A builder of small six-axis robots needs a motor for the wrist: an AC servo motor with a holding brake, an absolute encoder and a toothed-belt pulley, ready to plug in. It works in a closed, dry forearm, in any attitude. When power fails the wrist must stay put, and the robot must still know its position while the cabinet's battery is connected.

The mounting face is fixed: 38 mm square, pilot 30 h7, four 3.4 mm holes on a 45 mm circle. Two M3 screws come from the front through opposite holes, and nobody can reach behind the face. The belt is 6 mm wide with a 3 mm pitch and round teeth. It runs on 24 teeth, its middle 10.75 mm ahead of the face. Both leads run forwards to the robot's six-way and four-way plugs. The cabinet gives 24 V less 10% for the brake, 5 V or 3.6 V backup for the encoder, and an RS-485 line.

We build servo motors in several sizes on our own winding, pressing, moulding, machining, painting and board lines. Our suppliers cover castings, forgings, extrusions, sintered parts, sheet metal, rubber, springs, magnets, bearings and optics.

| Target | Value |
|---|---|
| Volume | 20,000 a year |
| Rating, 200 V drive | 50 W; 0.16 N m at 3,000 rpm |
| Peak torque, top speed | 0.48 N m, 5,000 rpm |
| Shaft load | 68 N across at the belt, 58 N rearward |
| Holding without power | 0.3 N m or more; play 1° each way at most |
| Position | 17 bits a turn, turns counted on backup |
| Length behind / ahead of face, without leads | 110 / 20 mm at most |
| Width × height without leads | 50 × 62 mm at most |
| Mass with leads | 0.65 kg at most |
| Case at rated torque, 40 °C air, on a 200 × 200 × 6 mm plate | 90 °C at most |
| Works cost | 75 euros at most |

---

The rating fits together: 0.16 N m at 314 rad/s is 50 W. The belt's pitch radius is 24 × 3 / 2π = 11.5 mm, so the peak torque of 0.48 N m pulls the belt with 42 N. That leaves some of the 68 N for pretension. Four cases size the motor: belt pull at peak torque, thrust on the shaft's end, heat at rated torque, and holding still with no power.

**Order along the shaft**

The stator makes most of the heat, and the heat leaves through the mounting face, so the stator goes in front. A brake ahead of it would push it about 20 mm further from the face. From the face rearward I therefore place the front bearing, stator, brake and encoder.

The rear bearing could have its own end shield. The 110 mm limit leaves room for that. But it adds a machined piece and one more fit between bearing and encoder, and the cost aim decides against it. The bearing goes into the brake's steel magnet body.

The outside is a 38 mm round with four lobes. Four M2 × 35 screws run through the lobes and clamp the front bracket and stator frame to the brake housing. The 20 mm core stands 1.75 mm out of its 16.5 mm frame at both ends, and centres the bracket and the housing.

**Turns in, heat out**

In a one-piece core with a 20 mm bore, a needle would have to wind each coil through its slot's mouth. I split the core instead. A ring of twelve teeth, joined at the bore by 0.5 mm bridges, is wound from outside and pushed into a separate yoke. Each coil gets 66 turns of 0.28 mm wire. The bridges keep cogging low but shunt some magnet flux, so the neodymium magnets are 2.4 mm thick in the middle. With twelve teeth and eight poles cogging repeats every 15°, so I offset the two rows of magnets by 7.5°. The air gap is 0.25 mm.

Four coils in series make 4.1 ohm a phase. At 1.1 A that is 3 × 1.1² × 4.1 = 15 W cold, and about 19 W hot. The frame's 1.4 mm wall has a section of about 160 mm². To carry 10 W over 10 mm, aluminium at 200 W/m K needs 3 K. A moulded resin body at 1 W/m K would need some 600 K. So frame and housing are 6063, extruded. Extrusions have no draft, and their dies cost far less than casting dies. The bracket, with its flange, bearing boss and hollow, is no prism, so it is die-cast in A380 with draft, then turned where it locates other pieces. Resin fills the space round the coils' ends.

**Belt pull, thrust and the encoder's gap**

The belt pulls 16.25 mm ahead of the front bearing's middle, and the bearings are 59.35 mm apart. At 68 N the front bearing (8 × 19 × 6) takes 87 N and the rear one (6 × 15 × 5) takes 19 N. The C45 shaft is weakest in bending at the 7.7 mm undercut by the front bearing, with 24 MPa.

From 20 to 80 °C the aluminium body outgrows the steel shaft by about 0.04 mm between the bearings. That is a fifth of the encoder's 0.2 mm gap. So the rear bearing is clamped on both rings, and the front one slides against a 25 N wave washer. Thrust and washer together put 58 + 25 = 83 N on the rear bearing's retainer and its three M2 screws.

For position, a magnetic chip at the shaft's end would be cheaper, but it would sit close to the brake coil's stray field. I use a glass disc with 512 lines. Dividing each line by 256 gives 2¹⁷ steps. A small magnet only counts turns, and wakes the controller when it runs on the battery. Its sensor, the controller and the RS-485 driver aren't in the model yet, and must be chosen.

**Holding still**

A permanent-magnet brake has little play, but its coil must cancel the magnet within a band of current, and heat and a 10% voltage drop eat into that band. A spring brake only needs enough pull. Three springs of 14 N press an armature on a friction disc and the disc on a fixed plate. With a friction of 0.4, two faces and a mean radius of 11.45 mm, that holds 42 × 0.4 × 2 × 0.01145 = 0.38 N m, in any attitude, as the armature weighs under 0.2 N. The disc slides on a twelve-tooth hub. Hub and armature together leave about 0.65° of play each way. Graded spacers set the 0.15 mm gap. I estimate the hot coil's pull at 90 N with 21.6 V, still to be tested.

**Threads, leads, build and service**

The face's holes are plain and nobody can hold a nut behind them. A 3 mm steel bow therefore sits behind the flange, with an M3 thread at two opposite holes and a sunk screw at a third. Its inner corners nearly touch the body, which stops it swinging. The buyer must confirm that the robot leaves the third hole free, as it is sunk to 4.7 mm; the face is otherwise as given.

The power cable ends under a cover on top. The phases and the brake each have a small plug that drops through a window in the housing, and earth has its own lug and screw. A crimped ferrule behind each rubber bush takes the cable's pull. A suppressor across the brake leads damps the coil's surge. Both leads run forwards; their six-way and four-way plugs have to be checked against the robot's.

At 20,000 a year the laminations, retainer and pulley flanges are stamped, and covers and insulators are moulded. Sintering gives the rotor cores and brake hub their ribs, teeth and flats without cutting. One core shape, turned round, serves both rows of magnets.

The brake is built on its magnet body and bonded into the housing. With 24 V on the brake, the rotor goes in from the front while the disc is still in view. Stator, wave washer, bracket and tie screws follow, then encoder, covers and pulley. The encoder is taught the poles' zero when complete. For service, the pulley comes off once its end screw and set screw are out, the encoder cover comes back 40 mm on its wire loop, and the main board pulls off its header. The brake and the potted windings are not repairable.

**Check**

- Volume: the processes suit 20,000 a year; the hours on our lines are still to be worked out.
- Rating and peak: to be tested. I estimate 0.164 N m at 1.1 A and 0.50 N m at 3.3 A. These margins are thin, and are the price of the closed bridges. If they fail, the slots have room for 74 turns.
- Top speed: to be tested on the balanced rotor.
- Shaft load: the shaft's 24 MPa, even tripled by the undercut's notch, is far below C45's fatigue strength of some 250 MPa. Bearing life, and how far the retainer's arms set when tightened, are to be tested.
- Holding: to be tested; 0.38 N m if the lining keeps its friction of 0.4. The play is 0.65° as drawn, against 1°; the tolerances must be added to it. The holding torque is less than the peak torque, so in normal use the drive must stop the wrist before the brake closes. When power is cut the brake has to stop it alone, which is to be tested too.
- Position: 17 bits by line count; interpolation and turn counting are to be tested. A motor that is unplugged loses its turns and must be homed.
- Length: met, 95.9 of 110 mm behind the face and 17.1 of 20 mm ahead.
- Width and height: met, 43.6 × 55.1 mm of 50 × 62, over the cover's tabs, the bow and the power cover.
- Mass: met, about 0.56 of 0.65 kg by estimate.
- Case temperature: to be tested; I estimate 80 °C. There is no winding thermometer, so the drive's overload model guards the coils.
- Cost: not costed; all pieces must be priced against the 75 euros. The bearing in the magnet body, the extruded frames, the shared rotor core and the sintered pieces serve it.

The shaft has only a 0.3 mm gap round the pulley's hub and no seal, which relies on the dry forearm. The brake has no hand release, so in a power cut someone caught by the wrist could not be freed. The motor's instructions must therefore forbid fitting it in a robot until the cabinet has a guarded button that opens the brake while held. The button needs a 24 V battery of its own that can give the brake's 0.26 A, as the encoder's 3.6 V cannot lift the armature. The robot's builder has to fit both, which adds cost there; this stays open until he agrees. The instructions must also warn that the wrist can sink while the button is pressed.

design.py (build123d, millimetres) builds the pieces and their assembly, and ends with product, the parts list, where each made piece names the folder of its shop programs. Its other words: bodies: what moves as one, the first standing still; joins: how the copies of a body hold; joints: a tree, each at 0 in the pose drawn; after: joints that move first; stops: copies that meet at the end of a range; springs: their two ends; cables: drawn only; order: each copy with the way it comes from, and how far; show: about six seconds of the product at work; stands: false if it is held, hung or bolted down; mounted: what a wall, door or bench holds; part_of: the larger machine; yearly: how many are made in a year; spec: the ratings, loads, sizes and flows of such a product; drives: what moves each axis. Part 1 of 3:

FILE: design.py
"""AC servo motor for a robot's wrist: 50 W, 38 mm frame, holding brake, absolute encoder and timing pulley."""

import functools
import math

from build123d import *


# Names that end in _AT are stations along the shaft, measured rearward from the flange's face.
LEAD_IN = 0.3  # chamfer on seats and spigots
SLIP = 0.02  # a spigot is this much under its seat
BOND = 0.04  # play in a bonded seat
PITCH = {2: 0.4, 2.5: 0.45, 3: 0.5}
M2_CLEAR = 2.2

# Body: a round with four lobes for the screws
BODY_R = 19
LOBE_X, LOBE_Y, LOBE_R, LOBE_BLEND = 9.5, 16.5, 2.5, 2
TIE_SPOTS = [(sx * LOBE_X, sy * LOBE_Y) for sy in (1, -1) for sx in (1, -1)]
STATOR_AT, HOUSING_AT, HOUSING_END_AT = 14, 30.5, 67.2
SEAM = 0.12  # the housing's front edge is broken
CORE_SEAT_D, CORE_SEAT_L = 35, 2.1  # the stator's core stands out of its frame at both ends, and centres bracket and housing
BRAKE_SEAT_D, LIP_D, LIP_L = 34.4, 33, 1  # the brake's magnet body is bonded in the housing, against a lip at its rear end
FRAME_BORE_D, SCREW_WAY_W = 35.2, 2.4  # as extruded; resin fills the gap round the core
KEY_W, KEY_DEEP, KEY_PLAY, KEY_ANGLE = 1.6, 0.4, 0.1, 345  # a rib in the frame clocks the core

# Front bracket. Mounting face of the 38 mm servo frame: pilot 30 h7, four holes 3.4 on PCD 45
FLANGE, FLANGE_T, FLANGE_CORNER = 38, 6, 2.5
PILOT_D, PILOT_L, PILOT_RECESS_D = 29.99, 3, 25
MOUNT_PCD, MOUNT_HOLE = 45, 3.4
MOUNT_XY = MOUNT_PCD / 2 * math.cos(math.radians(45))
NOTCH_W, NOTCH_L = 4.6, 3.5  # for the heads of the tie screws
DIMPLE_D, DIMPLE_DEEP, DIMPLE_L = 1.6, 0.4, 1.8  # in the middle of the flange's top edge
CAST_DRAFT, CORE_DRAFT, RECESS_DRAFT, CAST_R = 1.2, 3.5, 5, 0.8
SHAFT_HOLE_D, FRONT_WALL = 12.6, 1.5
BOSS_D, HOLLOW_D, HOLLOW_AT = 23, 32.6, 6.2  # bearing boss and the hollow round it, whose floor leads the heat to the flange

# Nut plate: a bow behind the flange with an M3 thread at each end for the robot's two mounting screws
NUT_T, NUT_EYE_R, NUT_IN, NUT_OUT, NUT_BEND_R = 3, 3, 20.4, 23.5, 9
NUT_HEEL_R = 2  # the eyes' inner corners come within 0.15 of the body, and keep the bow from swinging
NUT_SPOTS = [(-MOUNT_XY, -MOUNT_XY), (MOUNT_XY, MOUNT_XY)]
KEEPER_SPOT, KEEPER_SINK_D, KEEPER_SINK_L = (MOUNT_XY, -MOUNT_XY), 4.7, 2.7  # a sunk M2.5 screw keeps the bow on the motor

# Bearings (bore, outside, width) and their preload; the hubs of pulley and code disc clamp the inner rings
FRONT_BEARING, REAR_BEARING = (8, 19, 6), (6, 15, 5)
FRONT_JOURNAL_D, FRONT_SEAT_D = 8.004, 19.013  # k5 and G6: tight under the belt's load, and free to slide on the wave washer
REAR_JOURNAL_D, REAR_SEAT_D = 5.994, 15.005  # g5 and H6: both rings go on by hand, and are clamped
WAVE_OD, WAVE_ID, WAVE_T, WAVE_HIGH = 18.6, 15.3, 0.25, 1
FRONT_BEARING_AT = FRONT_WALL + WAVE_HIGH
BOSS_END_AT = FRONT_BEARING_AT + FRONT_BEARING[2]
ENCODER_AT, ENCODER_SPIGOT_D = HOUSING_END_AT - LIP_L, 30  # the magnet body carries the rear bearing, and centres the encoder on it
NIP = 0.15  # the rear bearing stands proud of its seat, so that the retainer grips even the narrowest ring
RETAINER_AT = HOUSING_END_AT + NIP
REAR_BEARING_AT = RETAINER_AT - REAR_BEARING[2]
RACE_RELIEF_D, RACE_RELIEF_L = 12.5, 0.5  # clears the inner ring
RETAINER_T, RETAINER_D, RETAINER_ARM_W, RETAINER_REACH, RETAINER_SCREW_R = 1, 19, 5, 14.7, 12.4

# Stator: 12 teeth; with this rotor it gives, hot, 0.16 N m at 1.1 A and 0.5 at 3.3 A
TEETH, LAMINATIONS, LAMINATION_T = 12, 40, 0.5
FRAME_L, CORE_L = HOUSING_AT - STATOR_AT, LAMINATIONS * LAMINATION_T
CORE_MIDDLE_AT = STATOR_AT + FRAME_L / 2
CORE_AT, CORE_END_AT = CORE_MIDDLE_AT - CORE_L / 2, CORE_MIDDLE_AT + CORE_L / 2
BEAD_R, BEAD_ANGLE = 0.3, 12  # the fine line along the frame's sides
HALF_PITCH = 180 / TEETH
TOOTH_ANGLES = [90 + HALF_PITCH + k * 360 / TEETH for k in range(TEETH)]
STATOR_BORE_D, SHOE_R, YOKE_R, TOOTH_TIP_R, TOOTH_W, TOOTH_PLAY = 20, 10.6, 15.8, 16.15, 2.8, 0.05
BRIDGE_R, BRIDGE_NOTCH_W, PUNCH_R = 10.3, 0.8, 0.25
PEG_H, TOOTH_PEG_D, TOOTH_PEG_R, YOKE_PEG_D = 0.25, 1, 13.5, 0.8  # half-sheared pegs lock each sheet to the next as they leave the die
LINER_T, ARM_T, END_TURNS_IN, END_TURNS_OUT = 0.2, 0.8, 1.9, 2.4  # the coil's ends are this deep at the shoe and at the yoke
INSULATOR_ID, PIN_RING_OD, PIN_RING_H, POST_R, POST_T, POST_H = 20.2, 23.2, 2.7, 16.05, 0.6, 3.6  # the posts hold the coils and carry the board
PIN_W, PIN_HOLE_W, PIN_L, PIN_DEEP, PIN_R, WIRE_D = 0.5, 0.42, 4, 1.6, 11, 0.28
RING_BOARD_OD, RING_BOARD_T, PIN_HOLE = 32, 1, 0.8
RING_BOARD_AT = CORE_END_AT + POST_H
PHASE_R, PHASE_PITCH, PHASE_PIN_W, PHASE_PIN_Z, PHASE_HOLE = 13, 2.5, 0.64, 1, 1  # the header on the board, and the plug that comes from above
PHASE_BAR_W, PHASE_PIN_L, PHASE_PLUG_SIZE = 1.5, 2.8, (7.8, 6.4, 2.4)
FRONT_POTTING_OD, REAR_POTTING_OD, POTTING_SKIN, PIN_CAP_T = 32.4, 33.2, 0.3, 0.8  # the resin runs on over the board and the pins

# Rotor: 8 poles in two rows that are offset against cogging
POLES, ROW_OFFSET = 8, 7.5
ROTOR_SEAT_D, ROTOR_CORE_D, RIB_H, POCKET_SPAN, SHOULDER_D, SHOULDER_L = 10, 14.5, 0.4, 39.5, 17, 2.5
MAGNET_R, MAGNET_EDGE, MAGNET_SPAN, TAPE_T = 9.65, 2.1, 39, 0.1
MAGNET_ANGLES = [k * 360 / POLES + side * ROW_OFFSET / 2 for side in (-1, 1) for k in range(POLES)]  # the front row, then the rear

# Brake: springs of 42 N hold 0.38 N m. At 130 C and 21.6 V the coil pulls 90 N, and still opens the brake at a gap of 0.25
POT_AT, POT_BORE, COIL_ID, COIL_OD, COIL_DEEP, POT_FLAT_R, POT_FLAT_L = 45.5, 8.8, 16.6, 25.6, 13.8, 15.6, 11.5
RESIDUAL_GAP = 0.03  # the inner pole stands back, so that the armature cannot stick to it
POT_L = HOUSING_END_AT - POT_AT
BRAKE_GAP, ARMATURE_T, DISC_T, FIXED_PLATE_T, BRAKE_PLATE_D = 0.15, 2.3, 2, 1.3, 33.8
ARMATURE_AT = POT_AT - BRAKE_GAP - ARMATURE_T
DISC_AT = ARMATURE_AT - DISC_T
FIXED_PLATE_AT = DISC_AT - FIXED_PLATE_T
ARMATURE_BORE, FIXED_PLATE_BORE, ARMATURE_NOTCH_W = 9.6, 19, 3.7
DISC_D, LINING_ID, LINING_STEP, DISC_BOSS_D, DISC_BOSS_L = 25.8, 20, 0.2, 17.6, 4
BRAKE_R, BRAKE_SCREW_ANGLES, SPRING_ANGLES = 15, (30, 150, 270), (0, 120, 240)
SPACER_D, SPACER_SUNK, POT_THREAD_L, POT_TOP_THREAD_L = 3.6, 1, 5.6, 3
SPACER_L = POT_AT - DISC_AT + SPACER_SUNK
SPRING_D, SPRING_WIRE, SPRING_COILS, SPRING_FREE, SPRING_POCKET_D, SPRING_POCKET_L = 3, 0.5, 8, 10.4, 3.2, 7.5
SPOOL_WALL, SPOOL_L, WIRE_NOTCH_W = 0.6, 13.6, 1.2
HUB_AT, HUB_L, HUB_SEAT_D, HUB_LEAD_IN = 36.3, 6, 8.8, 0.5
SPLINE_TEETH, SPLINE_ROOT_D, SPLINE_TIP_D, SPLINE_W, SPLINE_FLANK, SPLINE_PLAY = 12, 11.8, 13.8, 1.3, 15, 0.1  # with the armature's notches, +-0.7 degrees
BRAKE_PLUG_AT, BRAKE_SOCKET_R, BRAKE_PITCH, BRAKE_PIN_W, BRAKE_PIN_L, CUTTER_R = 51, 13, 2, 0.5, 2.5, 1.5
BRAKE_SOCKET_SIZE, BRAKE_SOCKET_FLOOR, BRAKE_PLUG_SIZE = (6.2, 4, 3.9), 0.9, (5, 2.4, 6.6)

# Shaft: 8 h6 with a flat and an M3 end thread
SHAFT_D, PULLEY_SEAT_D, SHAFT_FRONT_AT, SHAFT_END_AT = 8, 7.995, -13.3, 73.3
COLLAR_D, NECK_D = 11, 7.6
FLAT_DEEP, FLAT_END_AT = 0.5, -2.5  # for the set screw; two more flats as deep drive the rotor cores and the brake hub
FRONT_THREAD_L, REAR_THREAD_L = 8, 7
UNDERCUT_W, UNDERCUT_DEEP = 1.1, 0.15  # lets the wheel run out at the bearings' shoulders; the pilot has one at its root
UNDERCUTS = [(FRONT_BEARING[0], BOSS_END_AT - UNDERCUT_W), (REAR_BEARING[0], REAR_BEARING_AT)]  # diameter, and the station where it starts

# Pulley: 24 round teeth of 3 mm pitch for a 6 mm belt (HTD 3M)
PULLEY_TEETH, BELT_PITCH, PITCH_LINE = 24, 3, 0.38
PULLEY_D = PULLEY_TEETH * BELT_PITCH / math.pi - 2 * PITCH_LINE
GROOVE_W, GROOVE_DEEP, GROOVE_FLANK, GROOVE_R, TOOTH_TIP = 2, 1.25, 12, 0.85, 0.3
TEETH_AT, TEETH_L = -14, 6.5
CHEEK_D, CHEEK_T, CHEEK_SEAT_D, CHEEK_PLAY, FLARE_D, FLARE = 26.6, 0.8, 17, 0.1, 23, 15
STAKE_D, STAKE_T, STAKE_GROOVE_R, STAKE_GROOVE_W, STAKE_GROOVE_DEEP = 18, 0.3, 7.8, 0.8, 0.42
PULLEY_HUB_D = 12
SET_SCREW_AT, SET_SCREW_L = -4.6, 3
END_WASHER_D, END_WASHER_T, END_WASHER_SEAT_D = 11, 1.5, 11.2  # the end screw's washer is sunk in the pulley

# Encoder
BASE_D, BASE_LEG_L, BASE_T, BASE_RIM_H, BASE_HOLE_D = 32.8, 4.1, 1.5, 1, 10
DUST_RING_AT = ENCODER_AT + BASE_LEG_L + BASE_T
DUST_RING_D, DUST_RING_WALL, DUST_RING_L = 30.8, 1.2, 9.7
ENCODER_POST_R, ENCODER_POST_D, MOULDED_HOLE = 13, 4.4, 2.3
MAIN_BOARD_AT, MAIN_BOARD_D, MAIN_BOARD_T = DUST_RING_AT + DUST_RING_L, 32, 1
DETECTOR_W, DETECTOR_FROM_R, DETECTOR_TO_R, DETECTOR_T = 14, 6, 14, 0.8
DOWEL_X, DOWEL_R, DOWEL_D, DOWEL_PLAY = 5.2, 9, 1.5, 0.05  # two pegs on the base place the detector under the track
TRACK_R, ARRAY_W, ARRAY_T, RETICLE_T, CODE_GAP = 8.5, 3, 0.8, 0.4, 0.2
CODE_DISC_D, CODE_DISC_T, CODE_DISC_AT = 20, 1, DUST_RING_AT + DETECTOR_T + ARRAY_T + RETICLE_T + CODE_GAP
SHIM_D, SHIM_T = 8, 0.3  # picked to set the gap
DISC_HUB_AT = RETAINER_AT + SHIM_T
DISC_HUB_D, DISC_HUB_BORE, DISC_HUB_FLANGE_D, DISC_SEAT_D, DISC_HUB_END_AT = 8.5, 6.005, 11, 8, 80
DISC_HUB_WEB_AT, DISC_HUB_WEB_T, DISC_HUB_WELL_D, DISC_HUB_HOLE = 73.8, 2, 4.8, 2.7
TURN_MAGNET_OD, TURN_MAGNET_ID, TURN_MAGNET_T = 10, 7, 3
SOFT_GLUE = 0.12  # a ring of silicone glue under glass and magnet takes up the hub's growth, and lets the disc be centred
HEADER_R, HEADER_PINS, HEADER_PITCH, HEADER_HOLE = 12.5, 6, 1.27, 0.65
HEADER_PIN_W, HEADER_SOCKET_H, HEADER_SOCKET_DEEP = 0.4, 4.3, 3.5
SOCKET_R, SOCKET_PITCH, SOCKET_HOLE, SOCKET_SIZE, SOCKET_WALL, SOCKET_DEEP = 8, 1.25, 0.55, (6.8, 3.2, 4.2), 0.45, 3.2  # for the encoder cable
LED_D, LED_L, LED_FLANGE_D, LED_FLANGE_T, LED_PITCH, LED_HOLE, HOLDER_D, HOLDER_L = 4.2, 5.2, 4.8, 1, 2.54, 0.9, 5.9, 3.5

# Encoder cover with its hood; x runs from the cover's mouth, z from the shaft
GASKET_T, GASKET_SQUEEZED = 0.8, 0.6  # with the cover's screws at 0.06 N m
COVER_AT, COVER_L, COVER_WALL = HOUSING_END_AT + GASKET_SQUEEZED, 28, 1.5
COVER_END_R, COVER_END_LOBE_R, COVER_EDGE, HOOD_EDGE = 18, 2.2, 1.8, 1
CHANNEL_R, CHANNEL_END_R = 1.42, 1.16  # the inside's lobes
TUBE_D, TUBE_END_D = 4.2, 4.8  # the long screws run in tubes that stand on the gasket's eyes
COVER_RECESS_D, COVER_RECESS_L = 4.9, 2
TUBE_L = COVER_L - COVER_RECESS_L
TAB_ANGLES, TAB_W, TAB_T, TAB_AHEAD, TAB_BEHIND = (-30, 0, 30), 4.6, 1.1, 1.4, 1.7
HOOD_LEAN, HOOD_FRONT_Z, HOOD_REAR_Z, SEAT_ANGLE, SLOPE_ANGLE = 9.5, 21, 22.2, 24, 31
CAP_T, CAP_SCREW_Y, OUTLET_X = 3.7, 7.2, 9
HOOD_FLOOR_Z, HOOD_ROOF_Z, HOOD_RIB_Y, HOOD_RIB_T = 22, 27.5, 4.25, 1  # the hood's hollow
WIRE_SLOT_X, WIRE_SLOT_L, WIRE_SLOT_W = 9.7, 8.6, 6.6  # through the hood's floor
CAP_PILOT_D, CAP_PILOT_L, CAP_BOSS_Y, CAP_BOSS_Z = 1.5, 6.9, 6, 17  # the pilots end blind in bosses beside the upper tubes
ENCODER_CABLE_D, BUSH_D = 6, 7.8
BUSH_FLANGE_L, BUSH_FLANGE_W, BUSH_FLANGE_T, SQUEEZE, GRIP = 15.2, 9.2, 1.3, 0.3, 0.4  # a bush's bore is GRIP under its cable
FERRULE_L, FERRULE_WALL, CRIMP, ENCODER_FERRULE, POWER_FERRULE = 3, 0.4, 0.5, (10, 6.8), (12, 9)  # the cables' anchors and their flanges
LABEL_T, SIDE_LABEL_FROM, SIDE_LABEL_L, SIDE_LABEL_W, REAR_LABEL_D, REAR_LABEL_Z = 0.1, 2.7, 20, 22, 27.5, 2

# Power cover; x runs from its front, z from its underside
WEDGE_AT, WEDGE_L, WEDGE_WALL, WEDGE_DRAFT, WEDGE_EDGE = 22.2, 44.8, 1.5, 1.5, 0.8
WEDGE_SEAL, WEDGE_SEAL_SQUEEZE, WEDGE_SEAL_SKIRT = 0.9, 0.3, 2.4
WEDGE_W, WEDGE_REAR_W, WEDGE_TOP_W, WEDGE_TAPER_FROM, WEDGE_LEAN = 22, 18, 15.6, 21, 17.5
WEDGE_H, WEDGE_REAR_H, WEDGE_SLOPE_FROM = 11.7, 4.2, 14.5
WEDGE_SCREWS = [(11.4, 7, 3.5), (11.4, -7, 3.5), (41, 0, 3)]  # x, y and the height of the head's seat
POCKET_W, POCKET_WALL, FOOT_D = 5.2, 1.2, 4.4
POWER_CABLE_D, POWER_CABLE_Z, OUTLET_W = 6.5, 5.6, 8.2
POWER_BUSH_W, POWER_BUSH_L = 12, 6.9  # its ferrule lies between it and the bosses of the front screws
WINDOW_AT = RING_BOARD_AT + RING_BOARD_T + PHASE_PLUG_SIZE[2] / 2
WINDOW_W, PHASE_WINDOW_L, BRAKE_WINDOW_L, WINDOW_DEEP = 3.2, 9.6, 7, 3  # for the two plugs, through the housing's top
EARTH_AT, EARTH_Y, LUG_T, LUG_L, LUG_BARREL_D, LUG_ROOM_L = 54, -5.8, 0.6, 6.5, 2.4, 10  # the lug lies on a spot left bare of paint
TIE_THREAD_L, COVER_THREAD_L, TOP_THREAD_L = 9, 4.5, 5.4

# Screws with captive washers. All machine screws are set with locking compound, which also seals the power cover's threads
SEMS_WASHER_D, SEMS_WASHER_T, LOCK_WASHER_T = 4.5, 0.3, 0.5

TILT = 3.1
AXIS_HEIGHT = NUT_OUT * math.cos(math.radians(TILT)) + (FLANGE_T + NUT_T) * math.sin(math.radians(TILT))
LYING = Pos(0, 0, AXIS_HEIGHT) * Rot(0, TILT, 0)
AXIS = LYING * Location(Plane.YZ)
COVER = LYING * Pos(COVER_AT, 0, 0)
SEAT = Pos(0, 0, HOOD_FRONT_Z) * Rot(0, -SEAT_ANGLE, 0)  # the cap's seat on the hood
CAP = COVER * SEAT
WEDGE = LYING * Pos(WEDGE_AT, 0, BODY_R + WEDGE_SEAL)
FORWARD = Rot(180, 0, 0)  # turns a screw to go in from the front

# Plugs, sleeves and suppressor: where each starts, the way it runs, and the way of its flat side
POWER_PLUG = Location(Plane((-97.5, -10.4, -8.4), x_dir=(-71, -26, -65), z_dir=(-65, 52, 50.2)))
ENCODER_PLUG = Location(Plane((-49.3, 15.8, 35.7), x_dir=(-90, -30, -33), z_dir=(-31, 93, 0)))
SUPPRESSOR = Location(Plane((-57.3, -9.4, 5.5), x_dir=(98, 20, -2), z_dir=(-14, 73, 68)))
POWER_SLEEVE = Location(Plane((-47.2, -0.5, 21.8), z_dir=(-22.3, -5.5, -14)))
ENCODER_SLEEVE = Location(Plane((4.2, 6.7, 46.2), z_dir=(-25.2, 3.6, -0.7)))
TIE = Location(Plane((-71.6, -6.8, 6.2), x_dir=(7, -7, -14), z_dir=(-88, -30, -29)))
POWER_PLUG_SIZE, POWER_PITCH = (23, 13.8, 9.4), 4.2
ENCODER_PLUG_SIZE, SHROUD_SIZE, ENCODER_PITCH = (19, 10.2, 4), (8.5, 12.6, 6), 2.5
SUPPRESSOR_SIZE, SUPPRESSOR_PITCH = (21.6, 17.4, 7.4), 10
POWER_SLEEVE_L, ENCODER_SLEEVE_L, BUNDLE_D = 27, 25.5, 6

ON_BASE = (Align.CENTER, Align.CENTER, Align.MIN)
BELOW = (Align.CENTER, Align.CENTER, Align.MAX)


def tan(angle):
    return math.tan(math.radians(angle))


def polar(radius, angle):
    return radius * math.cos(math.radians(angle)), radius * math.sin(math.radians(angle))


def drilled_depth(size, thread):
    """A blind hole is drilled three pitches deeper than its thread."""
    return thread + 3 * PITCH[size]


def tapped_hole(size, thread):
    """A blind thread at each of the current locations, pointing to -z."""
    Cylinder(size / 2, thread, align=BELOW, mode=Mode.SUBTRACT)
    Cylinder((size - PITCH[size]) / 2, drilled_depth(size, thread), align=BELOW, mode=Mode.SUBTRACT)


def section(corners, plane=Plane.XZ):
    """A polygon of corners (x, y) and rounded corners (x, y, radius); on XZ, the half section of a round piece."""
    radii = {corner[:2]: corner[2] for corner in corners if corner[2:] and corner[2]}
    with BuildSketch(plane) as sketch:
        with BuildLine():
            Polyline(*[corner[:2] for corner in corners], close=True)
        make_face()
        for radius in sorted(set(radii.values())):
            fillet([v for v in sketch.vertices() if any(r == radius and math.dist((v.X, v.Y), spot) < 1e-5 for spot, r in radii.items())], radius)
    return sketch.sketch


def body_outline(plane, radius=BODY_R, lobe=LOBE_R, hood=False):
    """The round body, flat above and below between its lobes. With hood, the upper flanks lean in and run on upward."""
    with BuildSketch(plane) as outline:
        Circle(radius)
        Rectangle(2 * radius + 2, 2 * LOBE_Y - 1, mode=Mode.INTERSECT)
        RectangleRounded(2 * (LOBE_X + lobe), 2 * (LOBE_Y + lobe), lobe)
        if hood:
            low, high = (LOBE_X + lobe - (y - LOBE_Y) * tan(HOOD_LEAN) for y in (10, 35))
            with Locations((0, 10)):
                Rectangle(2 * low, 25, align=(Align.CENTER, Align.MIN), mode=Mode.SUBTRACT)
                Trapezoid(2 * low, 25, 90 - HOOD_LEAN, align=(Align.CENTER, Align.MIN))
            Circle(radius)
        fillet([v for v in outline.vertices() if abs(math.hypot(v.X, v.Y) - radius) < 1e-4 and LOBE_X + 1 < abs(v.X) < radius - 1], LOBE_BLEND)
    return outline.sketch


def stator_outline(plane):
    """The same body with a valley beside each lobe."""
    with BuildSketch(plane) as outline:
        Circle(BODY_R)
        with Locations((LOBE_X, 0), (-LOBE_X, 0)):
            SlotCenterToCenter(2 * LOBE_Y, 2 * LOBE_R, rotation=90)
        fillet([v for v in outline.vertices() if abs(math.hypot(v.X, v.Y) - BODY_R) < 1e-4 and abs(v.Y) > 1], LOBE_BLEND)
        with Locations(*[polar(BODY_R - BEAD_R / 2, a) for a in (BEAD_ANGLE, 180 - BEAD_ANGLE)]):
            Circle(BEAD_R)
    return outline.sketch


# ---------------------------------------------------------------- body


def bracket_body():
    """The outside of the front bracket as it is cast, with the notches for the tie screws."""
    slim = (STATOR_AT - FLANGE_T) * tan(CAST_DRAFT) + 0.03
    with BuildPart() as body:
        with BuildSketch(Plane.XY.offset(FLANGE_T)):
            RectangleRounded(FLANGE, FLANGE, FLANGE_CORNER)
        extrude(amount=-FLANGE_T, taper=CAST_DRAFT)
        loft([body_outline(Plane.XY.offset(FLANGE_T), BODY_R - 0.03, LOBE_R - 0.03), body_outline(Plane.XY.offset(STATOR_AT), BODY_R - slim, LOBE_R - slim)], ruled=True)
        for x, y in TIE_SPOTS:
            with BuildSketch():
                with Locations((x, y + math.copysign(2, y))):
                    SlotCenterToCenter(4, NOTCH_W + 0.2, rotation=90)
            extrude(amount=NOTCH_L, taper=2, mode=Mode.SUBTRACT)
        with BuildSketch():
            with Locations((0, FLANGE / 2 + DIMPLE_D / 2 - DIMPLE_DEEP - FLANGE_T * tan(CAST_DRAFT))):
                Circle(DIMPLE_D / 2)
        extrude(amount=DIMPLE_L, taper=2, mode=Mode.SUBTRACT)
    return body.part


def bracket_hollow():
    """The cast ring hollow round the bearing boss, from the boss's end to the core's seat."""
    boss, hollow, seat_at = BOSS_D / 2, HOLLOW_D / 2, STATOR_AT - CORE_SEAT_L
    return [(boss, BOSS_END_AT), (boss + (BOSS_END_AT - HOLLOW_AT) * tan(CORE_DRAFT), HOLLOW_AT, CAST_R), (hollow, HOLLOW_AT, CAST_R),
            (hollow + (seat_at - HOLLOW_AT) * tan(CORE_DRAFT), seat_at)]


def make_front_bracket():
    pilot, recess, hole, seat, core = PILOT_D / 2, PILOT_RECESS_D / 2, SHAFT_HOLE_D / 2, FRONT_SEAT_D / 2, CORE_SEAT_D / 2
    with BuildPart() as bracket:
        add(bracket_body())
        revolve(section([(0, 0), (pilot - UNDERCUT_DEEP, 0), (pilot - UNDERCUT_DEEP, -UNDERCUT_W), (pilot, -UNDERCUT_W), (pilot, LEAD_IN - PILOT_L),
                         (pilot - LEAD_IN, -PILOT_L), (0, -PILOT_L)]), Axis.Z)
        revolve(section([(0, -PILOT_L), (recess + PILOT_L * tan(RECESS_DRAFT), -PILOT_L), (recess, 0, CAST_R), (hole, 0), (hole, FRONT_WALL), (seat, FRONT_WALL),
                         (seat, BOSS_END_AT - LEAD_IN), (seat + LEAD_IN, BOSS_END_AT),
                         *bracket_hollow(), (core, STATOR_AT - CORE_SEAT_L), (core, STATOR_AT - 0.2), (core + 0.2, STATOR_AT), (0, STATOR_AT)]), Axis.Z,
                mode=Mode.SUBTRACT)
        with Locations(*TIE_SPOTS):
            Hole(M2_CLEAR / 2)
        with PolarLocations(MOUNT_PCD / 2, 4, 45):
            Hole(MOUNT_HOLE / 2)
        with Locations(KEEPER_SPOT):
            Hole(KEEPER_SINK_D / 2, KEEPER_SINK_L)
    return bracket.part


def frame_section():
    """The tie screws run in ways that are open to the bore."""
    bore, key = FRAME_BORE_D / 2, (CORE_SEAT_D - BOND) / 2 - KEY_DEEP + KEY_PLAY
    with BuildSketch() as profile:
        add(stator_outline(Plane.XY))
        Circle(bore, mode=Mode.SUBTRACT)
        for x, y in TIE_SPOTS:
            with Locations((x, y)):
                SlotCenterPoint((-x / 10, -y / 10), (0, 0), SCREW_WAY_W, mode=Mode.SUBTRACT)
        with PolarLocations(key, 1, KEY_ANGLE):
            RectangleRounded(1, KEY_W - KEY_PLAY, PUNCH_R, align=(Align.MIN, Align.CENTER))
    return profile.sketch


def make_stator_frame():
    with BuildPart() as frame:
        extrude(frame_section(), FRAME_L)
    return frame.part


def housing_bore():
    """Half section of the brake housing's inside, from its front to its rear."""
    core, bore, lip, length = CORE_SEAT_D / 2, BRAKE_SEAT_D / 2, LIP_D / 2, HOUSING_END_AT - HOUSING_AT
    return [(core + 0.2, 0), (core, 0.2), (core, CORE_SEAT_L), (bore, CORE_SEAT_L + LEAD_IN), (bore, length - LIP_L), (lip, length - LIP_L), (lip, length)]


def plug_windows(plane):
    """One window for the phases' plug and one for the brake's; x is the station."""
    with BuildSketch(plane) as windows:
        with Locations((WINDOW_AT, 0)):
            SlotOverall(PHASE_WINDOW_L, WINDOW_W, rotation=90)
        with Locations((BRAKE_PLUG_AT, 0)):
            SlotOverall(BRAKE_WINDOW_L, WINDOW_W)
    return windows.sketch


*FRONT_WEDGE_SPOTS, REAR_WEDGE_SPOT = [(WEDGE_AT + x, y) for x, y, _ in WEDGE_SCREWS]  # station and y of the power cover's screws


def make_brake_housing():
    """The power cover's rear screw passes through it into the magnet body."""
    length = HOUSING_END_AT - HOUSING_AT
    top = Plane((0, BODY_R, -HOUSING_AT), x_dir=(0, 0, 1), z_dir=(0, 1, 0))  # x is the station
    with BuildPart() as housing:
        extrude(body_outline(Plane.XY), length)
        chamfer(housing.edges().group_by(Axis.Z)[0], SEAM)
        revolve(section([(0, 0), *housing_bore(), (0, length)]), Axis.Z, mode=Mode.SUBTRACT)
        with Locations(*[Pos(x, y, 0) * FORWARD for x, y in TIE_SPOTS]):
            tapped_hole(2, TIE_THREAD_L)
        with Locations(*[(x, y, length) for x, y in TIE_SPOTS]):
            tapped_hole(2, COVER_THREAD_L)
        extrude(plug_windows(top), -WINDOW_DEEP, mode=Mode.SUBTRACT)
        with Locations(top):
            with Locations((EARTH_AT, EARTH_Y), *FRONT_WEDGE_SPOTS):
                tapped_hole(2, TOP_THREAD_L)
            with Locations(REAR_WEDGE_SPOT):
                Hole(M2_CLEAR / 2, WINDOW_DEEP)
    return housing.part


def nut_plate_outline():
    """Corners (x, y, radius) of the bow: under the body, up its far side, with an eye at three of the flange's holes."""
    a, eye_in, eye_out, neck = MOUNT_XY, MOUNT_XY - NUT_EYE_R, MOUNT_XY + NUT_EYE_R, NUT_OUT - NUT_BEND_R
    half = [(-eye_out, -eye_in, NUT_EYE_R - 0.1), (-eye_out, 2 - NUT_OUT, 4), (-neck, -NUT_OUT, 6)]
    back = [(-eye_in, -eye_in, NUT_HEEL_R), (-eye_in, -NUT_IN, 2), (eye_in, -NUT_IN, 1.5)]
    across = lambda corners: [(-y, -x, r) for x, y, r in reversed(corners)]
    return [*half, (NUT_OUT, -NUT_OUT, NUT_BEND_R), *across(half), *across(back)[::-1], (eye_in, -eye_in, NUT_EYE_R), *back[::-1]]


def make_nut_plate():
    with BuildPart() as plate:
        extrude(section(nut_plate_outline(), Plane.XY), NUT_T, dir=(0, 0, 1))
        with Locations(*NUT_SPOTS):
            Hole(1.5)
        with Locations(KEEPER_SPOT):
            Hole(1.25)
    return plate.part


# ---------------------------------------------------------------- stator


def repeated(corners, angles):
    """The corners (x, y, radius) of one pitch, turned to each of the angles."""
    return [(*polar(math.hypot(x, y), math.degrees(math.atan2(y, x)) + a), r) for a in angles for x, y, r in corners]


def tooth_outline():
    """A ring of teeth, joined at the bore by thin bridges that saturate."""
    half, shoe, bridge = TOOTH_W / 2, SHOE_R * tan(HALF_PITCH) - BRIDGE_NOTCH_W / 2, polar(BRIDGE_R, HALF_PITCH)
    return repeated([(SHOE_R, -shoe, 0), (SHOE_R, -half, 0), (TOOTH_TIP_R, -half, PUNCH_R), (TOOTH_TIP_R, half, PUNCH_R), (SHOE_R, half, 0), (SHOE_R, shoe, 0),
                     (*bridge, PUNCH_R)], TOOTH_ANGLES)


def yoke_inside():
    """A round with a notch that keys each tooth."""
    with BuildSketch() as inside:
        Circle(YOKE_R)
        with PolarLocations(TOOTH_TIP_R + BOND / 2, TEETH, TOOTH_ANGLES[0]):
            RectangleRounded(2, TOOTH_W + 2 * TOOTH_PLAY, PUNCH_R, align=(Align.MAX, Align.CENTER))
    return inside.sketch


def yoke_outside():
    """A round with a notch for the frame's rib."""
    with BuildSketch() as outside:
        Circle((CORE_SEAT_D - BOND) / 2)
        with PolarLocations((CORE_SEAT_D - BOND) / 2 - KEY_DEEP, 1, KEY_ANGLE):
            RectangleRounded(1, KEY_W, PUNCH_R, align=(Align.MIN, Align.CENTER), mode=Mode.SUBTRACT)
    return outside.sketch


TOOTH_PEGS = [polar(TOOTH_PEG_R, a) for a in TOOTH_ANGLES]
YOKE_PEGS = [polar((YOKE_R + (CORE_SEAT_D - BOND) / 2) / 2, a + HALF_PITCH) for a in TOOTH_ANGLES[::2]]


def half_shear(d):
    """At each of the current locations, a pit in a lamination's underside and a peg on its top."""
    Cylinder(d / 2, LAMINATION_T + PEG_H, align=ON_BASE)
    Cylinder(d / 2, PEG_H, align=ON_BASE, mode=Mode.SUBTRACT)


def make_tooth_lamination():
    with BuildPart() as lamination:
        extrude(section(tooth_outline(), Plane.XY), LAMINATION_T, dir=(0, 0, 1))
        Hole(STATOR_BORE_D / 2)
        with Locations(*TOOTH_PEGS):
            half_shear(TOOTH_PEG_D)
    return lamination.part


def make_yoke_lamination():
    with BuildPart() as lamination:
        extrude(yoke_outside(), LAMINATION_T)
        extrude(yoke_inside(), LAMINATION_T, mode=Mode.SUBTRACT)
        with Locations(*YOKE_PEGS):
            half_shear(YOKE_PEG_D)
    return lamination.part


LINER_L = CORE_L + 2 * ARM_T
PIN_ANGLES = (HALF_PITCH / 2, -HALF_PITCH / 2)  # from the tooth's middle: the coil's end and its start
PIN_SPOTS = [[polar(PIN_R, a + aside) for aside in PIN_ANGLES] for a in TOOTH_ANGLES]
PHASE_SPOTS = [(k * PHASE_PITCH, PHASE_R) for k in (-1, 0, 1)]


def slot_edge(r, wall):
    """How far a lined slot reaches from the tooth's middle; two coils share the wall between them."""
    return r * tan(HALF_PITCH) - wall / 2


def half_slot(wall=0):
    """The room for one side of a coil, inside a wall; x runs out along the slot's middle."""
    half, inner = TOOTH_W / 2 + wall, SHOE_R + wall
    with BuildSketch() as room:
        Polygon((inner, half), (YOKE_R, half), (YOKE_R, slot_edge(YOKE_R, wall)), (inner, slot_edge(inner, wall)), align=None, rotation=-HALF_PITCH)
        Circle(YOKE_R - wall, mode=Mode.INTERSECT)
    return room.sketch


def slot_blank():
    with BuildPart() as blank:
        extrude(half_slot(), LINER_L / 2, both=True)
        mirror(about=Plane.XZ)
    return blank.part


def make_slot_liner():
    """It lies open while the coils are wound; its flaps are then folded over them and tucked down between the two phases. Drawn closed"""
    with BuildPart() as liner:
        with BuildSketch():
            add(half_slot())
            add(half_slot(LINER_T), mode=Mode.SUBTRACT)
            mirror(about=Plane.XZ)
        extrude(amount=LINER_L / 2, both=True)
    return liner.part


def insulator_blank():
    """A star that covers one end of the teeth, with a ring for the pins. The posts' tapered tops lead the teeth into the yoke."""
    with BuildPart() as blank:
        with BuildSketch():
            RegularPolygon(SHOE_R, TEETH, major_radius=False)
            with PolarLocations(POST_R, TEETH, TOOTH_ANGLES[0]):
                Rectangle(POST_R - STATOR_BORE_D / 2, TOOTH_W, align=(Align.MAX, Align.CENTER))
        extrude(amount=ARM_T)
        with Locations((0, 0, ARM_T)):
            Cylinder(PIN_RING_OD / 2, PIN_RING_H - ARM_T, align=ON_BASE)
        with BuildSketch(Plane.YZ.offset(POST_R)):
            with Locations((0, ARM_T)):
                Trapezoid(TOOTH_W, POST_H - ARM_T, 82, align=(Align.CENTER, Align.MIN))
        post = extrude(amount=-POST_T, mode=Mode.PRIVATE)
        with PolarLocations(0, TEETH, TOOTH_ANGLES[0]):
            add(post)
        Hole(INSULATOR_ID / 2)
    return blank.part


def make_stator_insulator():
    with BuildPart() as insulator:
        add(insulator_blank())
        with Locations(*TOOTH_PEGS):
            Hole(TOOTH_PEG_D / 2 + 0.1, PEG_H + 0.05)
        with Locations((0, 0, PIN_RING_H)):
            with PolarLocations(PIN_R, 2 * TEETH, PIN_ANGLES[0]):
                Box(PIN_HOLE_W, PIN_HOLE_W, PIN_DEEP, align=BELOW, mode=Mode.SUBTRACT)
    return insulator.part


INSULATOR_PLACES = [Pos(0, 0, -CORE_L / 2) * FORWARD, Pos(0, 0, CORE_L / 2)]  # from the core's middle, as are the coils and their pins
PIN_PLACES = [Rot(0, 0, a) * Pos(PIN_R, 0, CORE_L / 2 + PIN_RING_H - PIN_DEEP) for a in PIN_ANGLES]


def coil_blank():
    """x runs out along the tooth."""
    inner, outer = SHOE_R + LINER_T, YOKE_R - LINER_T
    with BuildPart() as blank:
        for r, deep in ((inner, END_TURNS_IN), (outer, END_TURNS_OUT)):
            with BuildSketch(Plane.YZ.offset(r)):
                RectangleRounded(2 * slot_edge(r, LINER_T), LINER_L + 2 * deep, deep - 0.3)
        loft(ruled=True)
        Cylinder(outer, 2 * LINER_L, mode=Mode.INTERSECT)
        with Locations(*[pin * Pos(0, 0, PIN_DEEP) for pin in PIN_PLACES]):  # each end runs over the ring and is wrapped on its pin
            Box(PIN_W + 2 * WIRE_D, PIN_W + 2 * WIRE_D, 2 * WIRE_D, align=ON_BASE)
            Box(2.5, WIRE_D, WIRE_D, align=(Align.MIN, Align.CENTER, Align.MIN))
    return blank.part


def make_coil():
    """66 turns of 0.28 mm wire, wound on the tooth from outside; the slot has room for 74 over their enamel."""
    with BuildPart() as coil:
        add(coil_blank())
        Box(2 * TOOTH_TIP_R, TOOTH_W + 2 * LINER_T, LINER_L, mode=Mode.SUBTRACT)
        with Locations(*[Rot(0, 0, HALF_PITCH) * place for place in INSULATOR_PLACES]):
            add(insulator_blank(), mode=Mode.SUBTRACT)
        with Locations(*PIN_PLACES):
            Box(PIN_W, PIN_W, PIN_L, align=ON_BASE, mode=Mode.SUBTRACT)
    return coil.part


def make_coil_pin():
    with BuildPart() as pin:
        Box(PIN_W, PIN_W, PIN_L, align=ON_BASE)
    return pin.part


def make_connection_board():
    with BuildPart() as board:
        add(make_ring(RING_BOARD_OD, INSULATOR_ID, RING_BOARD_T))
        with Locations(*[spot for pair in PIN_SPOTS for spot in pair]):
            Hole(PIN_HOLE / 2)
        with Locations(*PHASE_SPOTS):
            Hole(PHASE_HOLE / 2)
    return board.part


def make_phase_header():
    """Three bent pins in a bar. It stands on the board at z = 0, and the pins point out along y."""
    width, _, thick = PHASE_PLUG_SIZE
    with BuildPart() as header:
        Box(width, PHASE_BAR_W, thick, align=ON_BASE)
        with GridLocations(PHASE_PITCH, 0, 3, 1):
            Box(PHASE_PIN_W, PHASE_PIN_W, RING_BOARD_T + 0.3, align=BELOW)
            with Locations((0, PHASE_BAR_W / 2, PHASE_PIN_Z)):
                Box(PHASE_PIN_W, PHASE_PIN_L, PHASE_PIN_W, align=(Align.CENTER, Align.MIN, Align.CENTER))
    return header.part


def make_phase_plug():
    """Its contacts lie off its middle, so that the board lets it go on one way only."""
    width, length, thick = PHASE_PLUG_SIZE
    with BuildPart() as plug:
        Box(width, length, thick, align=(Align.CENTER, Align.MIN, Align.MIN))
        chamfer(plug.edges().filter_by(Axis.Y), LEAD_IN)
        with GridLocations(PHASE_PITCH, 0, 3, 1):
            with Locations((0, 0, PHASE_PIN_Z)):
                Box(PHASE_PIN_W, 2 * PHASE_PIN_L, PHASE_PIN_W, mode=Mode.SUBTRACT)
            with Locations((0, PHASE_PIN_L, thick / 2)):
                Box(1.6, length, 1.6, align=(Align.CENTER, Align.MIN, Align.CENTER), mode=Mode.SUBTRACT)
    return plug.part


def potting(outline, end):
    """Resin round one end of the coils: its half section, less what lies in it. z runs from the core's middle."""
    with BuildPart() as resin:
        revolve(section(outline), Axis.Z)
        with Locations(INSULATOR_PLACES[end]):
            add(insulator_blank(), mode=Mode.SUBTRACT)
        with PolarLocations(0, TEETH, TOOTH_ANGLES[0] + HALF_PITCH):
            add(slot_blank(), mode=Mode.SUBTRACT)
        with PolarLocations(0, TEETH, TOOTH_ANGLES[0]):
            add(coil_blank(), mode=Mode.SUBTRACT)
    return resin.part


def make_front_potting():
    """It falls back toward the bore, to clear the bearing's boss."""
    bore, outside, core = INSULATOR_ID / 2, FRONT_POTTING_OD / 2, -CORE_L / 2
    low, high = core - PIN_RING_H - POTTING_SKIN, core - POST_H - POTTING_SKIN
    return potting([(bore, core), (outside, core), (outside, high), (BOSS_D / 2 + 1.5, high), (BOSS_D / 2, low), (bore, low)], 0)


def make_rear_potting():
    """It covers the board and its joints, and leaves a pocket for the header and its plug."""
    bore, outside, core, board = INSULATOR_ID / 2, REAR_POTTING_OD / 2, CORE_L / 2, RING_BOARD_AT - CORE_MIDDLE_AT
    top = board + RING_BOARD_T + PIN_CAP_T
    with BuildPart() as resin:
        add(potting([(bore, core), (outside, core), (outside, top), (bore, top)], 1))
        with Locations((0, 0, board)):
            Cylinder(RING_BOARD_OD / 2, RING_BOARD_T, align=ON_BASE, mode=Mode.SUBTRACT)
            with Locations(*PHASE_SPOTS):
                Box(PHASE_PIN_W, PHASE_PIN_W, 0.3, align=BELOW, mode=Mode.SUBTRACT)
            with Locations((0, PHASE_R - PHASE_BAR_W / 2, RING_BOARD_T)):
                Box(PHASE_PLUG_SIZE[0] + 0.4, outside, PIN_CAP_T, align=(Align.CENTER, Align.MIN, Align.MIN), mode=Mode.SUBTRACT)
        with Locations(*[(x, y, core) for x, y in YOKE_PEGS]):
            Cylinder(YOKE_PEG_D / 2, PEG_H, align=ON_BASE, mode=Mode.SUBTRACT)
        with Locations(*[Rot(0, 0, a) * pin for a in TOOTH_ANGLES for pin in PIN_PLACES]):
            Box(PIN_W, PIN_W, PIN_L, align=ON_BASE, mode=Mode.SUBTRACT)
    return resin.part


# ---------------------------------------------------------------- rotor

ROTOR_AT, ROTOR_END_AT = CORE_AT - SHOULDER_L, CORE_END_AT + SHOULDER_L
SHAFT_STEPS = [  # diameter, and the station where it ends
    (PULLEY_SEAT_D, FRONT_BEARING_AT), (FRONT_JOURNAL_D, BOSS_END_AT), (COLLAR_D, ROTOR_AT), (ROTOR_SEAT_D - BOND, ROTOR_END_AT),
    (HUB_SEAT_D - BOND, HUB_AT + HUB_L), (NECK_D, REAR_BEARING_AT), (REAR_JOURNAL_D, SHAFT_END_AT)]


def shaft_profile():
    """(radius, station) from the front end to the rear; each seat behind the collar has a lead-in at its end."""
    points = [(PULLEY_SEAT_D / 2 - LEAD_IN, SHAFT_FRONT_AT)]
    for (d, end), start in zip(SHAFT_STEPS, [SHAFT_FRONT_AT + LEAD_IN, *[end for _, end in SHAFT_STEPS]]):
        leads_in = end > ROTOR_AT and d != NECK_D
        points += [(d / 2, start), (d / 2, end - LEAD_IN), (d / 2 - LEAD_IN, end)] if leads_in else [(d / 2, start), (d / 2, end)]
    return points


FLATS = [  # height over the axis, and the stations where it starts and ends
    (SHAFT_D / 2 - FLAT_DEEP, SHAFT_FRONT_AT, FLAT_END_AT), ((ROTOR_SEAT_D - BOND) / 2 - FLAT_DEEP, ROTOR_AT, ROTOR_END_AT),
    ((HUB_SEAT_D - BOND) / 2 - FLAT_DEEP, HUB_AT, HUB_AT + HUB_L)]


def make_shaft():
    with BuildPart() as shaft:
        revolve(section([(0, SHAFT_FRONT_AT), *shaft_profile(), (0, SHAFT_END_AT)]), Axis.Z)
        for d, start in UNDERCUTS:
            with Locations((0, 0, start)):
                add(make_ring(d + 1, d - 2 * UNDERCUT_DEEP, UNDERCUT_W), mode=Mode.SUBTRACT)
        for height, start, end in FLATS:
            with Locations((height, 0, start)):
                Box(1, SHAFT_D, end - start, align=(Align.MIN, Align.CENTER, Align.MIN), mode=Mode.SUBTRACT)
        for end, size, thread in ((Pos(0, 0, SHAFT_FRONT_AT) * FORWARD, 3, FRONT_THREAD_L), (Pos(0, 0, SHAFT_END_AT), 2.5, REAR_THREAD_L)):
            with Locations(end):
                tapped_hole(size, thread)
                Cone(0, size / 2 + LEAD_IN, size / 2 + LEAD_IN, align=BELOW, mode=Mode.SUBTRACT)  # a centre to turn and grind on
    return shaft.part


def flatted_bore(d):
    with BuildSketch() as bore:
        Circle(d / 2)
        with Locations((d / 2 - FLAT_DEEP, 0)):
            Rectangle(1, d, align=(Align.MIN, Align.CENTER), mode=Mode.SUBTRACT)
    return bore.sketch


def rotor_outline():
    """A rib stands between each two magnets. The pockets lie half the rows' offset from the flat, so that a core turned round gives the other row."""
    with BuildSketch() as outline:
        Circle(ROTOR_CORE_D / 2)
        with PolarLocations(ROTOR_CORE_D / 2 + RIB_H, POLES, (ROW_OFFSET + 360 / POLES) / 2):
            RectangleRounded(1, ROTOR_CORE_D * tan((360 / POLES - POCKET_SPAN) / 2), 0.2, align=(Align.MAX, Align.CENTER))
    return outline.sketch


def make_rotor_core():
    """z = 0 is the rotor's middle. The magnets stop on the shoulder, which also takes the balancing putty."""
    with BuildPart() as core:
        extrude(rotor_outline(), CORE_L / 2)
        with Locations((0, 0, CORE_L / 2)):
            Cylinder(SHOULDER_D / 2, SHOULDER_L, align=ON_BASE)
        extrude(flatted_bore(ROTOR_SEAT_D), CORE_L, mode=Mode.SUBTRACT)
    return core.part


def make_magnet():
    """A lightly crowned arc; the closed slots keep the cogging low."""
    inner, half = (ROTOR_CORE_D + BOND) / 2, MAGNET_SPAN / 2
    with BuildPart() as magnet:
        with BuildSketch():
            with BuildLine():
                ThreePointArc(polar(inner, -half), (inner, 0), polar(inner, half))
                Line(polar(inner, half), polar(inner + MAGNET_EDGE, half))
                ThreePointArc(polar(inner + MAGNET_EDGE, half), (MAGNET_R, 0), polar(inner + MAGNET_EDGE, -half))
                Line(polar(inner + MAGNET_EDGE, -half), polar(inner, -half))
            make_face()
        extrude(amount=CORE_L / 2, dir=(0, 0, 1))
    return magnet.part


def make_ring(outside, bore, length):
    with BuildPart() as ring:
        with BuildSketch():
            Circle(outside / 2)
            Circle(bore / 2, mode=Mode.SUBTRACT)
        extrude(amount=length)
    return ring.part


def make_magnet_tape():
    return make_ring(2 * (MAGNET_R + TAPE_T), 2 * MAGNET_R, CORE_L)

def make_bearing_ring(size, outer):
    """The outer ring carries both shields, and the balls, which run in the inner ring's groove."""
    bore, outside, width = size
    race = bore + 0.32 * (outside - bore)
    with BuildPart() as ring:
        add(make_ring(outside, race, width) if outer else make_ring(race, bore, width))
        chamfer([e for e in ring.edges().filter_by(GeomType.CIRCLE) if abs(2 * e.radius - (outside if outer else bore)) < 1e-6], 0.2)
        with Locations((0, 0, width / 2)):
            Torus((bore + outside) / 4, 0.14 * (outside - bore), mode=Mode.ADD if outer else Mode.SUBTRACT)
        if outer:
            for z in (0, width - 0.3):
                with Locations((0, 0, z)):
                    Cylinder(outside / 2 - 0.16 * (outside - bore), 0.3, align=ON_BASE, mode=Mode.SUBTRACT)
    return ring.part


def make_wave_washer():
    wave = (WAVE_HIGH - WAVE_T) / 2
    edges = [Edge.make_spline([(*polar(d / 2, a), wave + wave * math.cos(math.radians(3 * a))) for a in range(0, 360, 10)], periodic=True) for d in (WAVE_ID, WAVE_OD)]
    with BuildPart() as washer:
        extrude(Face.make_surface_from_curves(*edges), amount=WAVE_T, dir=(0, 0, 1))
    return washer.part


def pulley_outline():
    """A round groove between two rounded tips, for every tooth."""
    tip, root, half = PULLEY_D / 2, PULLEY_D / 2 - GROOVE_DEEP, GROOVE_W / 2
    edge, floor = math.sqrt(tip**2 - half**2), half - GROOVE_DEEP * tan(GROOVE_FLANK)
    groove = [(edge, -half, TOOTH_TIP), (root, -floor, GROOVE_R), (root, floor, GROOVE_R), (edge, half, TOOTH_TIP)]
    return repeated(groove, [k * 360 / PULLEY_TEETH for k in range(PULLEY_TEETH)])


def make_pulley(staked=True):
    """z = 0 is the front of the teeth. The hub runs on to the front bearing's inner ring; a ring punch spreads a lip over each flange."""
    seat, hub, bore, hub_end = CHEEK_SEAT_D / 2, PULLEY_HUB_D / 2, (SHAFT_D + SLIP) / 2, FRONT_BEARING_AT - TEETH_AT
    front, rear = -CHEEK_T - STAKE_T, TEETH_L + CHEEK_T + STAKE_T
    with BuildPart() as pulley:
        extrude(section(pulley_outline(), Plane.XY), TEETH_L, dir=(0, 0, 1))
        revolve(section([(0, front), (seat, front), (seat, rear), (hub, rear), (hub, hub_end - 0.4), (hub - 0.4, hub_end), (0, hub_end)]), Axis.Z)
        for z, inward in ((front, 1), (rear, -1)) if staked else ():
            revolve(section([(seat, z), (STAKE_D / 2, z), (STAKE_D / 2, z + inward * STAKE_T), (seat, z + inward * STAKE_T)]), Axis.Z)
            revolve(section([(STAKE_GROOVE_R - STAKE_GROOVE_W / 2, z), (STAKE_GROOVE_R + STAKE_GROOVE_W / 2, z), (STAKE_GROOVE_R, z + inward * STAKE_GROOVE_DEEP)]),
                    Axis.Z, mode=Mode.SUBTRACT)
        revolve(section([(0, front), (bore, front), (bore, hub_end - LEAD_IN), (bore + LEAD_IN, hub_end), (0, hub_end)]), Axis.Z, mode=Mode.SUBTRACT)
        with Locations((0, 0, front)):
            Hole(END_WASHER_SEAT_D / 2, END_WASHER_T)
        with Locations(Plane.YZ * Pos(0, SET_SCREW_AT - TEETH_AT)):
            Cylinder(1.5, hub, align=ON_BASE, mode=Mode.SUBTRACT)
    return pulley.part


def flange_face(lift, start, end):
    """A face of the pulley's flange, lift over the one that lies on the teeth: flat from the radius start, then flared out to the radius end."""
    knee = FLARE_D / 2 - lift * tan(FLARE / 2)
    return [(start, lift), (knee, lift, 2 - lift), (end, lift + (end - knee) * tan(FLARE))]


def make_pulley_flange():
    """Its rim flares away from the belt."""
    bore, rim = (CHEEK_SEAT_D + CHEEK_PLAY) / 2, CHEEK_D / 2
    with BuildPart() as flange:
        revolve(section([*flange_face(0, bore, rim), *flange_face(CHEEK_T, bore, rim)[::-1]]), Axis.Z)
    return flange.part


# ---------------------------------------------------------------- brake


SOCKET_SLOT_L, SOCKET_SLOT_W = BRAKE_PLUG_AT - POT_AT + BRAKE_SOCKET_SIZE[0] / 2 + CUTTER_R, BRAKE_SOCKET_SIZE[1] + BOND
POT_D = BRAKE_SEAT_D - BOND
RETAINER_SPOTS = [polar(RETAINER_SCREW_R, a) for a in BRAKE_SCREW_ANGLES]
POST_SPOTS = [(ENCODER_POST_R, 0), (-ENCODER_POST_R, 0)]


def pot_back():
    """Half sections of the magnet body's rear end: its outside from the spigot forward, and the bearing's seat from its mouth inward."""
    outside, spigot, seat, relief = POT_D / 2, ENCODER_SPIGOT_D / 2, REAR_SEAT_D / 2, RACE_RELIEF_D / 2
    shoulder, floor = ENCODER_AT - POT_AT, REAR_BEARING_AT - POT_AT
    return ([(spigot - 0.2, POT_L), (spigot, POT_L - 0.2), (spigot, shoulder), (outside - 0.2, shoulder), (outside, shoulder - 0.2)],
            [(seat + LEAD_IN, POT_L), (seat, POT_L - LEAD_IN), (seat, floor), (relief, floor), (relief, floor - RACE_RELIEF_L), (POT_BORE / 2, floor - RACE_RELIEF_L)])


def make_magnet_body():
    """z = 0 is the outer pole's face. On top, a flat clears the earth screw, and a slot takes the coil's socket."""
    bore, inner, outer, outside = POT_BORE / 2, COIL_ID / 2, COIL_OD / 2, POT_D / 2
    back, seat = pot_back()
    with BuildPart() as body:
        revolve(section([(bore, RESIDUAL_GAP), (inner, RESIDUAL_GAP), (inner, COIL_DEEP), (outer, COIL_DEEP), (outer, 0), (outside, 0), *back[::-1], *seat]), Axis.Z)
        with Locations((0, POT_FLAT_R)):
            Box(POT_D, POT_D, POT_FLAT_L, align=(Align.CENTER, Align.MIN, Align.MIN), mode=Mode.SUBTRACT)
        with BuildSketch(Plane.ZX.offset(POT_FLAT_R)):
            RectangleRounded(2 * SOCKET_SLOT_L, SOCKET_SLOT_W, CUTTER_R)
        extrude(amount=outer - 0.5 - POT_FLAT_R, mode=Mode.SUBTRACT)
        with Locations(Plane.ZX.offset(outside) * Pos(REAR_WEDGE_SPOT[0] - POT_AT, 0)):
            tapped_hole(2, POT_TOP_THREAD_L)
        with Locations(*[polar(BRAKE_R, a) for a in SPRING_ANGLES]):
            Hole(SPRING_POCKET_D / 2, SPRING_POCKET_L)
        with Locations(*[Pos(*polar(BRAKE_R, a)) * FORWARD for a in BRAKE_SCREW_ANGLES]):
            Hole(SPACER_D / 2, SPACER_SUNK)
            tapped_hole(2, POT_THREAD_L)
        with Locations(*[(x, y, POT_L) for x, y in RETAINER_SPOTS + POST_SPOTS]):
            tapped_hole(2, POT_THREAD_L)
    return body.part


SPOOL_ID, SPOOL_OD = COIL_ID + 0.1, COIL_OD - 0.2
SPOOL_BARREL_D, BRAKE_COIL_D = SPOOL_ID + 2 * SPOOL_WALL, SPOOL_OD - 0.2


def make_brake_spool():
    """Its cheeks thin toward their rims, and its bore widens toward the rear, for draft. A notch in the front cheek leads the wire's start out."""
    bore, barrel, rim, thin = SPOOL_ID / 2, SPOOL_BARREL_D / 2, SPOOL_OD / 2, 0.05
    with BuildPart() as spool:
        revolve(section([(bore, 0), (rim, 0), (rim, SPOOL_WALL - thin), (barrel, SPOOL_WALL + thin), (barrel, SPOOL_L - SPOOL_WALL - thin),
                         (rim, SPOOL_L - SPOOL_WALL + thin), (rim, SPOOL_L), (bore + SPOOL_L * tan(0.5), SPOOL_L)]), Axis.Z)
        with Locations((0, barrel)):
            Box(WIRE_NOTCH_W, rim, 2 * SPOOL_WALL, align=(Align.CENTER, Align.MIN, Align.MIN), mode=Mode.SUBTRACT)
    return spool.part


def make_brake_coil():
    """1,400 turns of 0.15 mm wire, 91 ohms, taped and varnished."""
    return make_ring(BRAKE_COIL_D, SPOOL_BARREL_D, SPOOL_L - 2 * SPOOL_WALL - 0.1)


def make_brake_socket():
    """x runs along the shaft. The coil's ends are soldered to its tails, and it is bonded in the magnet body, so that no pull reaches the fine wire."""
    length, width, _ = BRAKE_PLUG_SIZE
    with BuildPart() as socket:
        Box(*BRAKE_SOCKET_SIZE, align=ON_BASE)
        with Locations((0, 0, BRAKE_SOCKET_FLOOR)):
            Box(length + 0.1, width + 0.1, BRAKE_SOCKET_SIZE[2], align=ON_BASE, mode=Mode.SUBTRACT)
        with GridLocations(BRAKE_PITCH, 0, 2, 1):
            Box(BRAKE_PIN_W, BRAKE_PIN_W, BRAKE_SOCKET_FLOOR + BRAKE_PIN_L, align=ON_BASE)
            Box(BRAKE_PIN_W, BRAKE_PIN_W, BRAKE_SOCKET_R - BRAKE_COIL_D / 2, align=BELOW)
    return socket.part


def make_brake_plug():
    """The coil takes either polarity."""
    with BuildPart() as plug:
        Box(*BRAKE_PLUG_SIZE, align=ON_BASE)
        chamfer(plug.edges().group_by(Axis.Z)[0], LEAD_IN)
        with GridLocations(BRAKE_PITCH, 0, 2, 1):
            Box(BRAKE_PIN_W, BRAKE_PIN_W, BRAKE_PIN_L, align=ON_BASE, mode=Mode.SUBTRACT)
            with Locations((0, 0, BRAKE_PIN_L)):
                Box(1.4, 1.4, BRAKE_PLUG_SIZE[2], align=ON_BASE, mode=Mode.SUBTRACT)
    return plug.part


def make_brake_spring():
    return make_ring(SPRING_D, SPRING_D - 2 * SPRING_WIRE, SPRING_POCKET_L + BRAKE_GAP)


def make_spacer():
    """Graded in steps of 0.02, and picked for the measured armature and disc, so that the gap is 0.13 to 0.15."""
    return make_ring(SPACER_D - SLIP, M2_CLEAR, SPACER_L)


def armature_outline():
    """Three notches slide on the spacers and take the torque."""
    with BuildSketch() as outline:
        Circle(BRAKE_PLATE_D / 2)
        with PolarLocations(BRAKE_R + 2, 3, BRAKE_SCREW_ANGLES[0]):
            SlotCenterToCenter(4, ARMATURE_NOTCH_W, mode=Mode.SUBTRACT)
        fillet([v for v in outline.vertices() if abs(math.hypot(v.X, v.Y) - BRAKE_PLATE_D / 2) < 1e-4 and abs(v.Y) > 1e-4], 1)
    return outline.sketch


def make_armature():
    with BuildPart() as armature:
        extrude(armature_outline(), ARMATURE_T)
        Hole(ARMATURE_BORE / 2)
    return armature.part


def make_fixed_plate():
    with BuildPart() as plate:
        add(make_ring(BRAKE_PLATE_D, FIXED_PLATE_BORE, FIXED_PLATE_T))
        with Locations(*[polar(BRAKE_R, a) for a in BRAKE_SCREW_ANGLES]):
            Hole(M2_CLEAR / 2)
    return plate.part


def spline_outline(play=0):
    """The hub's teeth, or with play the disc's bore."""
    root, tip = SPLINE_ROOT_D / 2 + play, SPLINE_TIP_D / 2 + play
    foot, top = ((SPLINE_W + play) / 2 + (SPLINE_TIP_D / 2 - r) * tan(SPLINE_FLANK) for r in (root, tip))
    return repeated([(root, -foot, PUNCH_R), (tip, -top, PUNCH_R), (tip, top, PUNCH_R), (root, foot, PUNCH_R)],
                    [(k + 0.5) * 360 / SPLINE_TEETH for k in range(SPLINE_TEETH)])
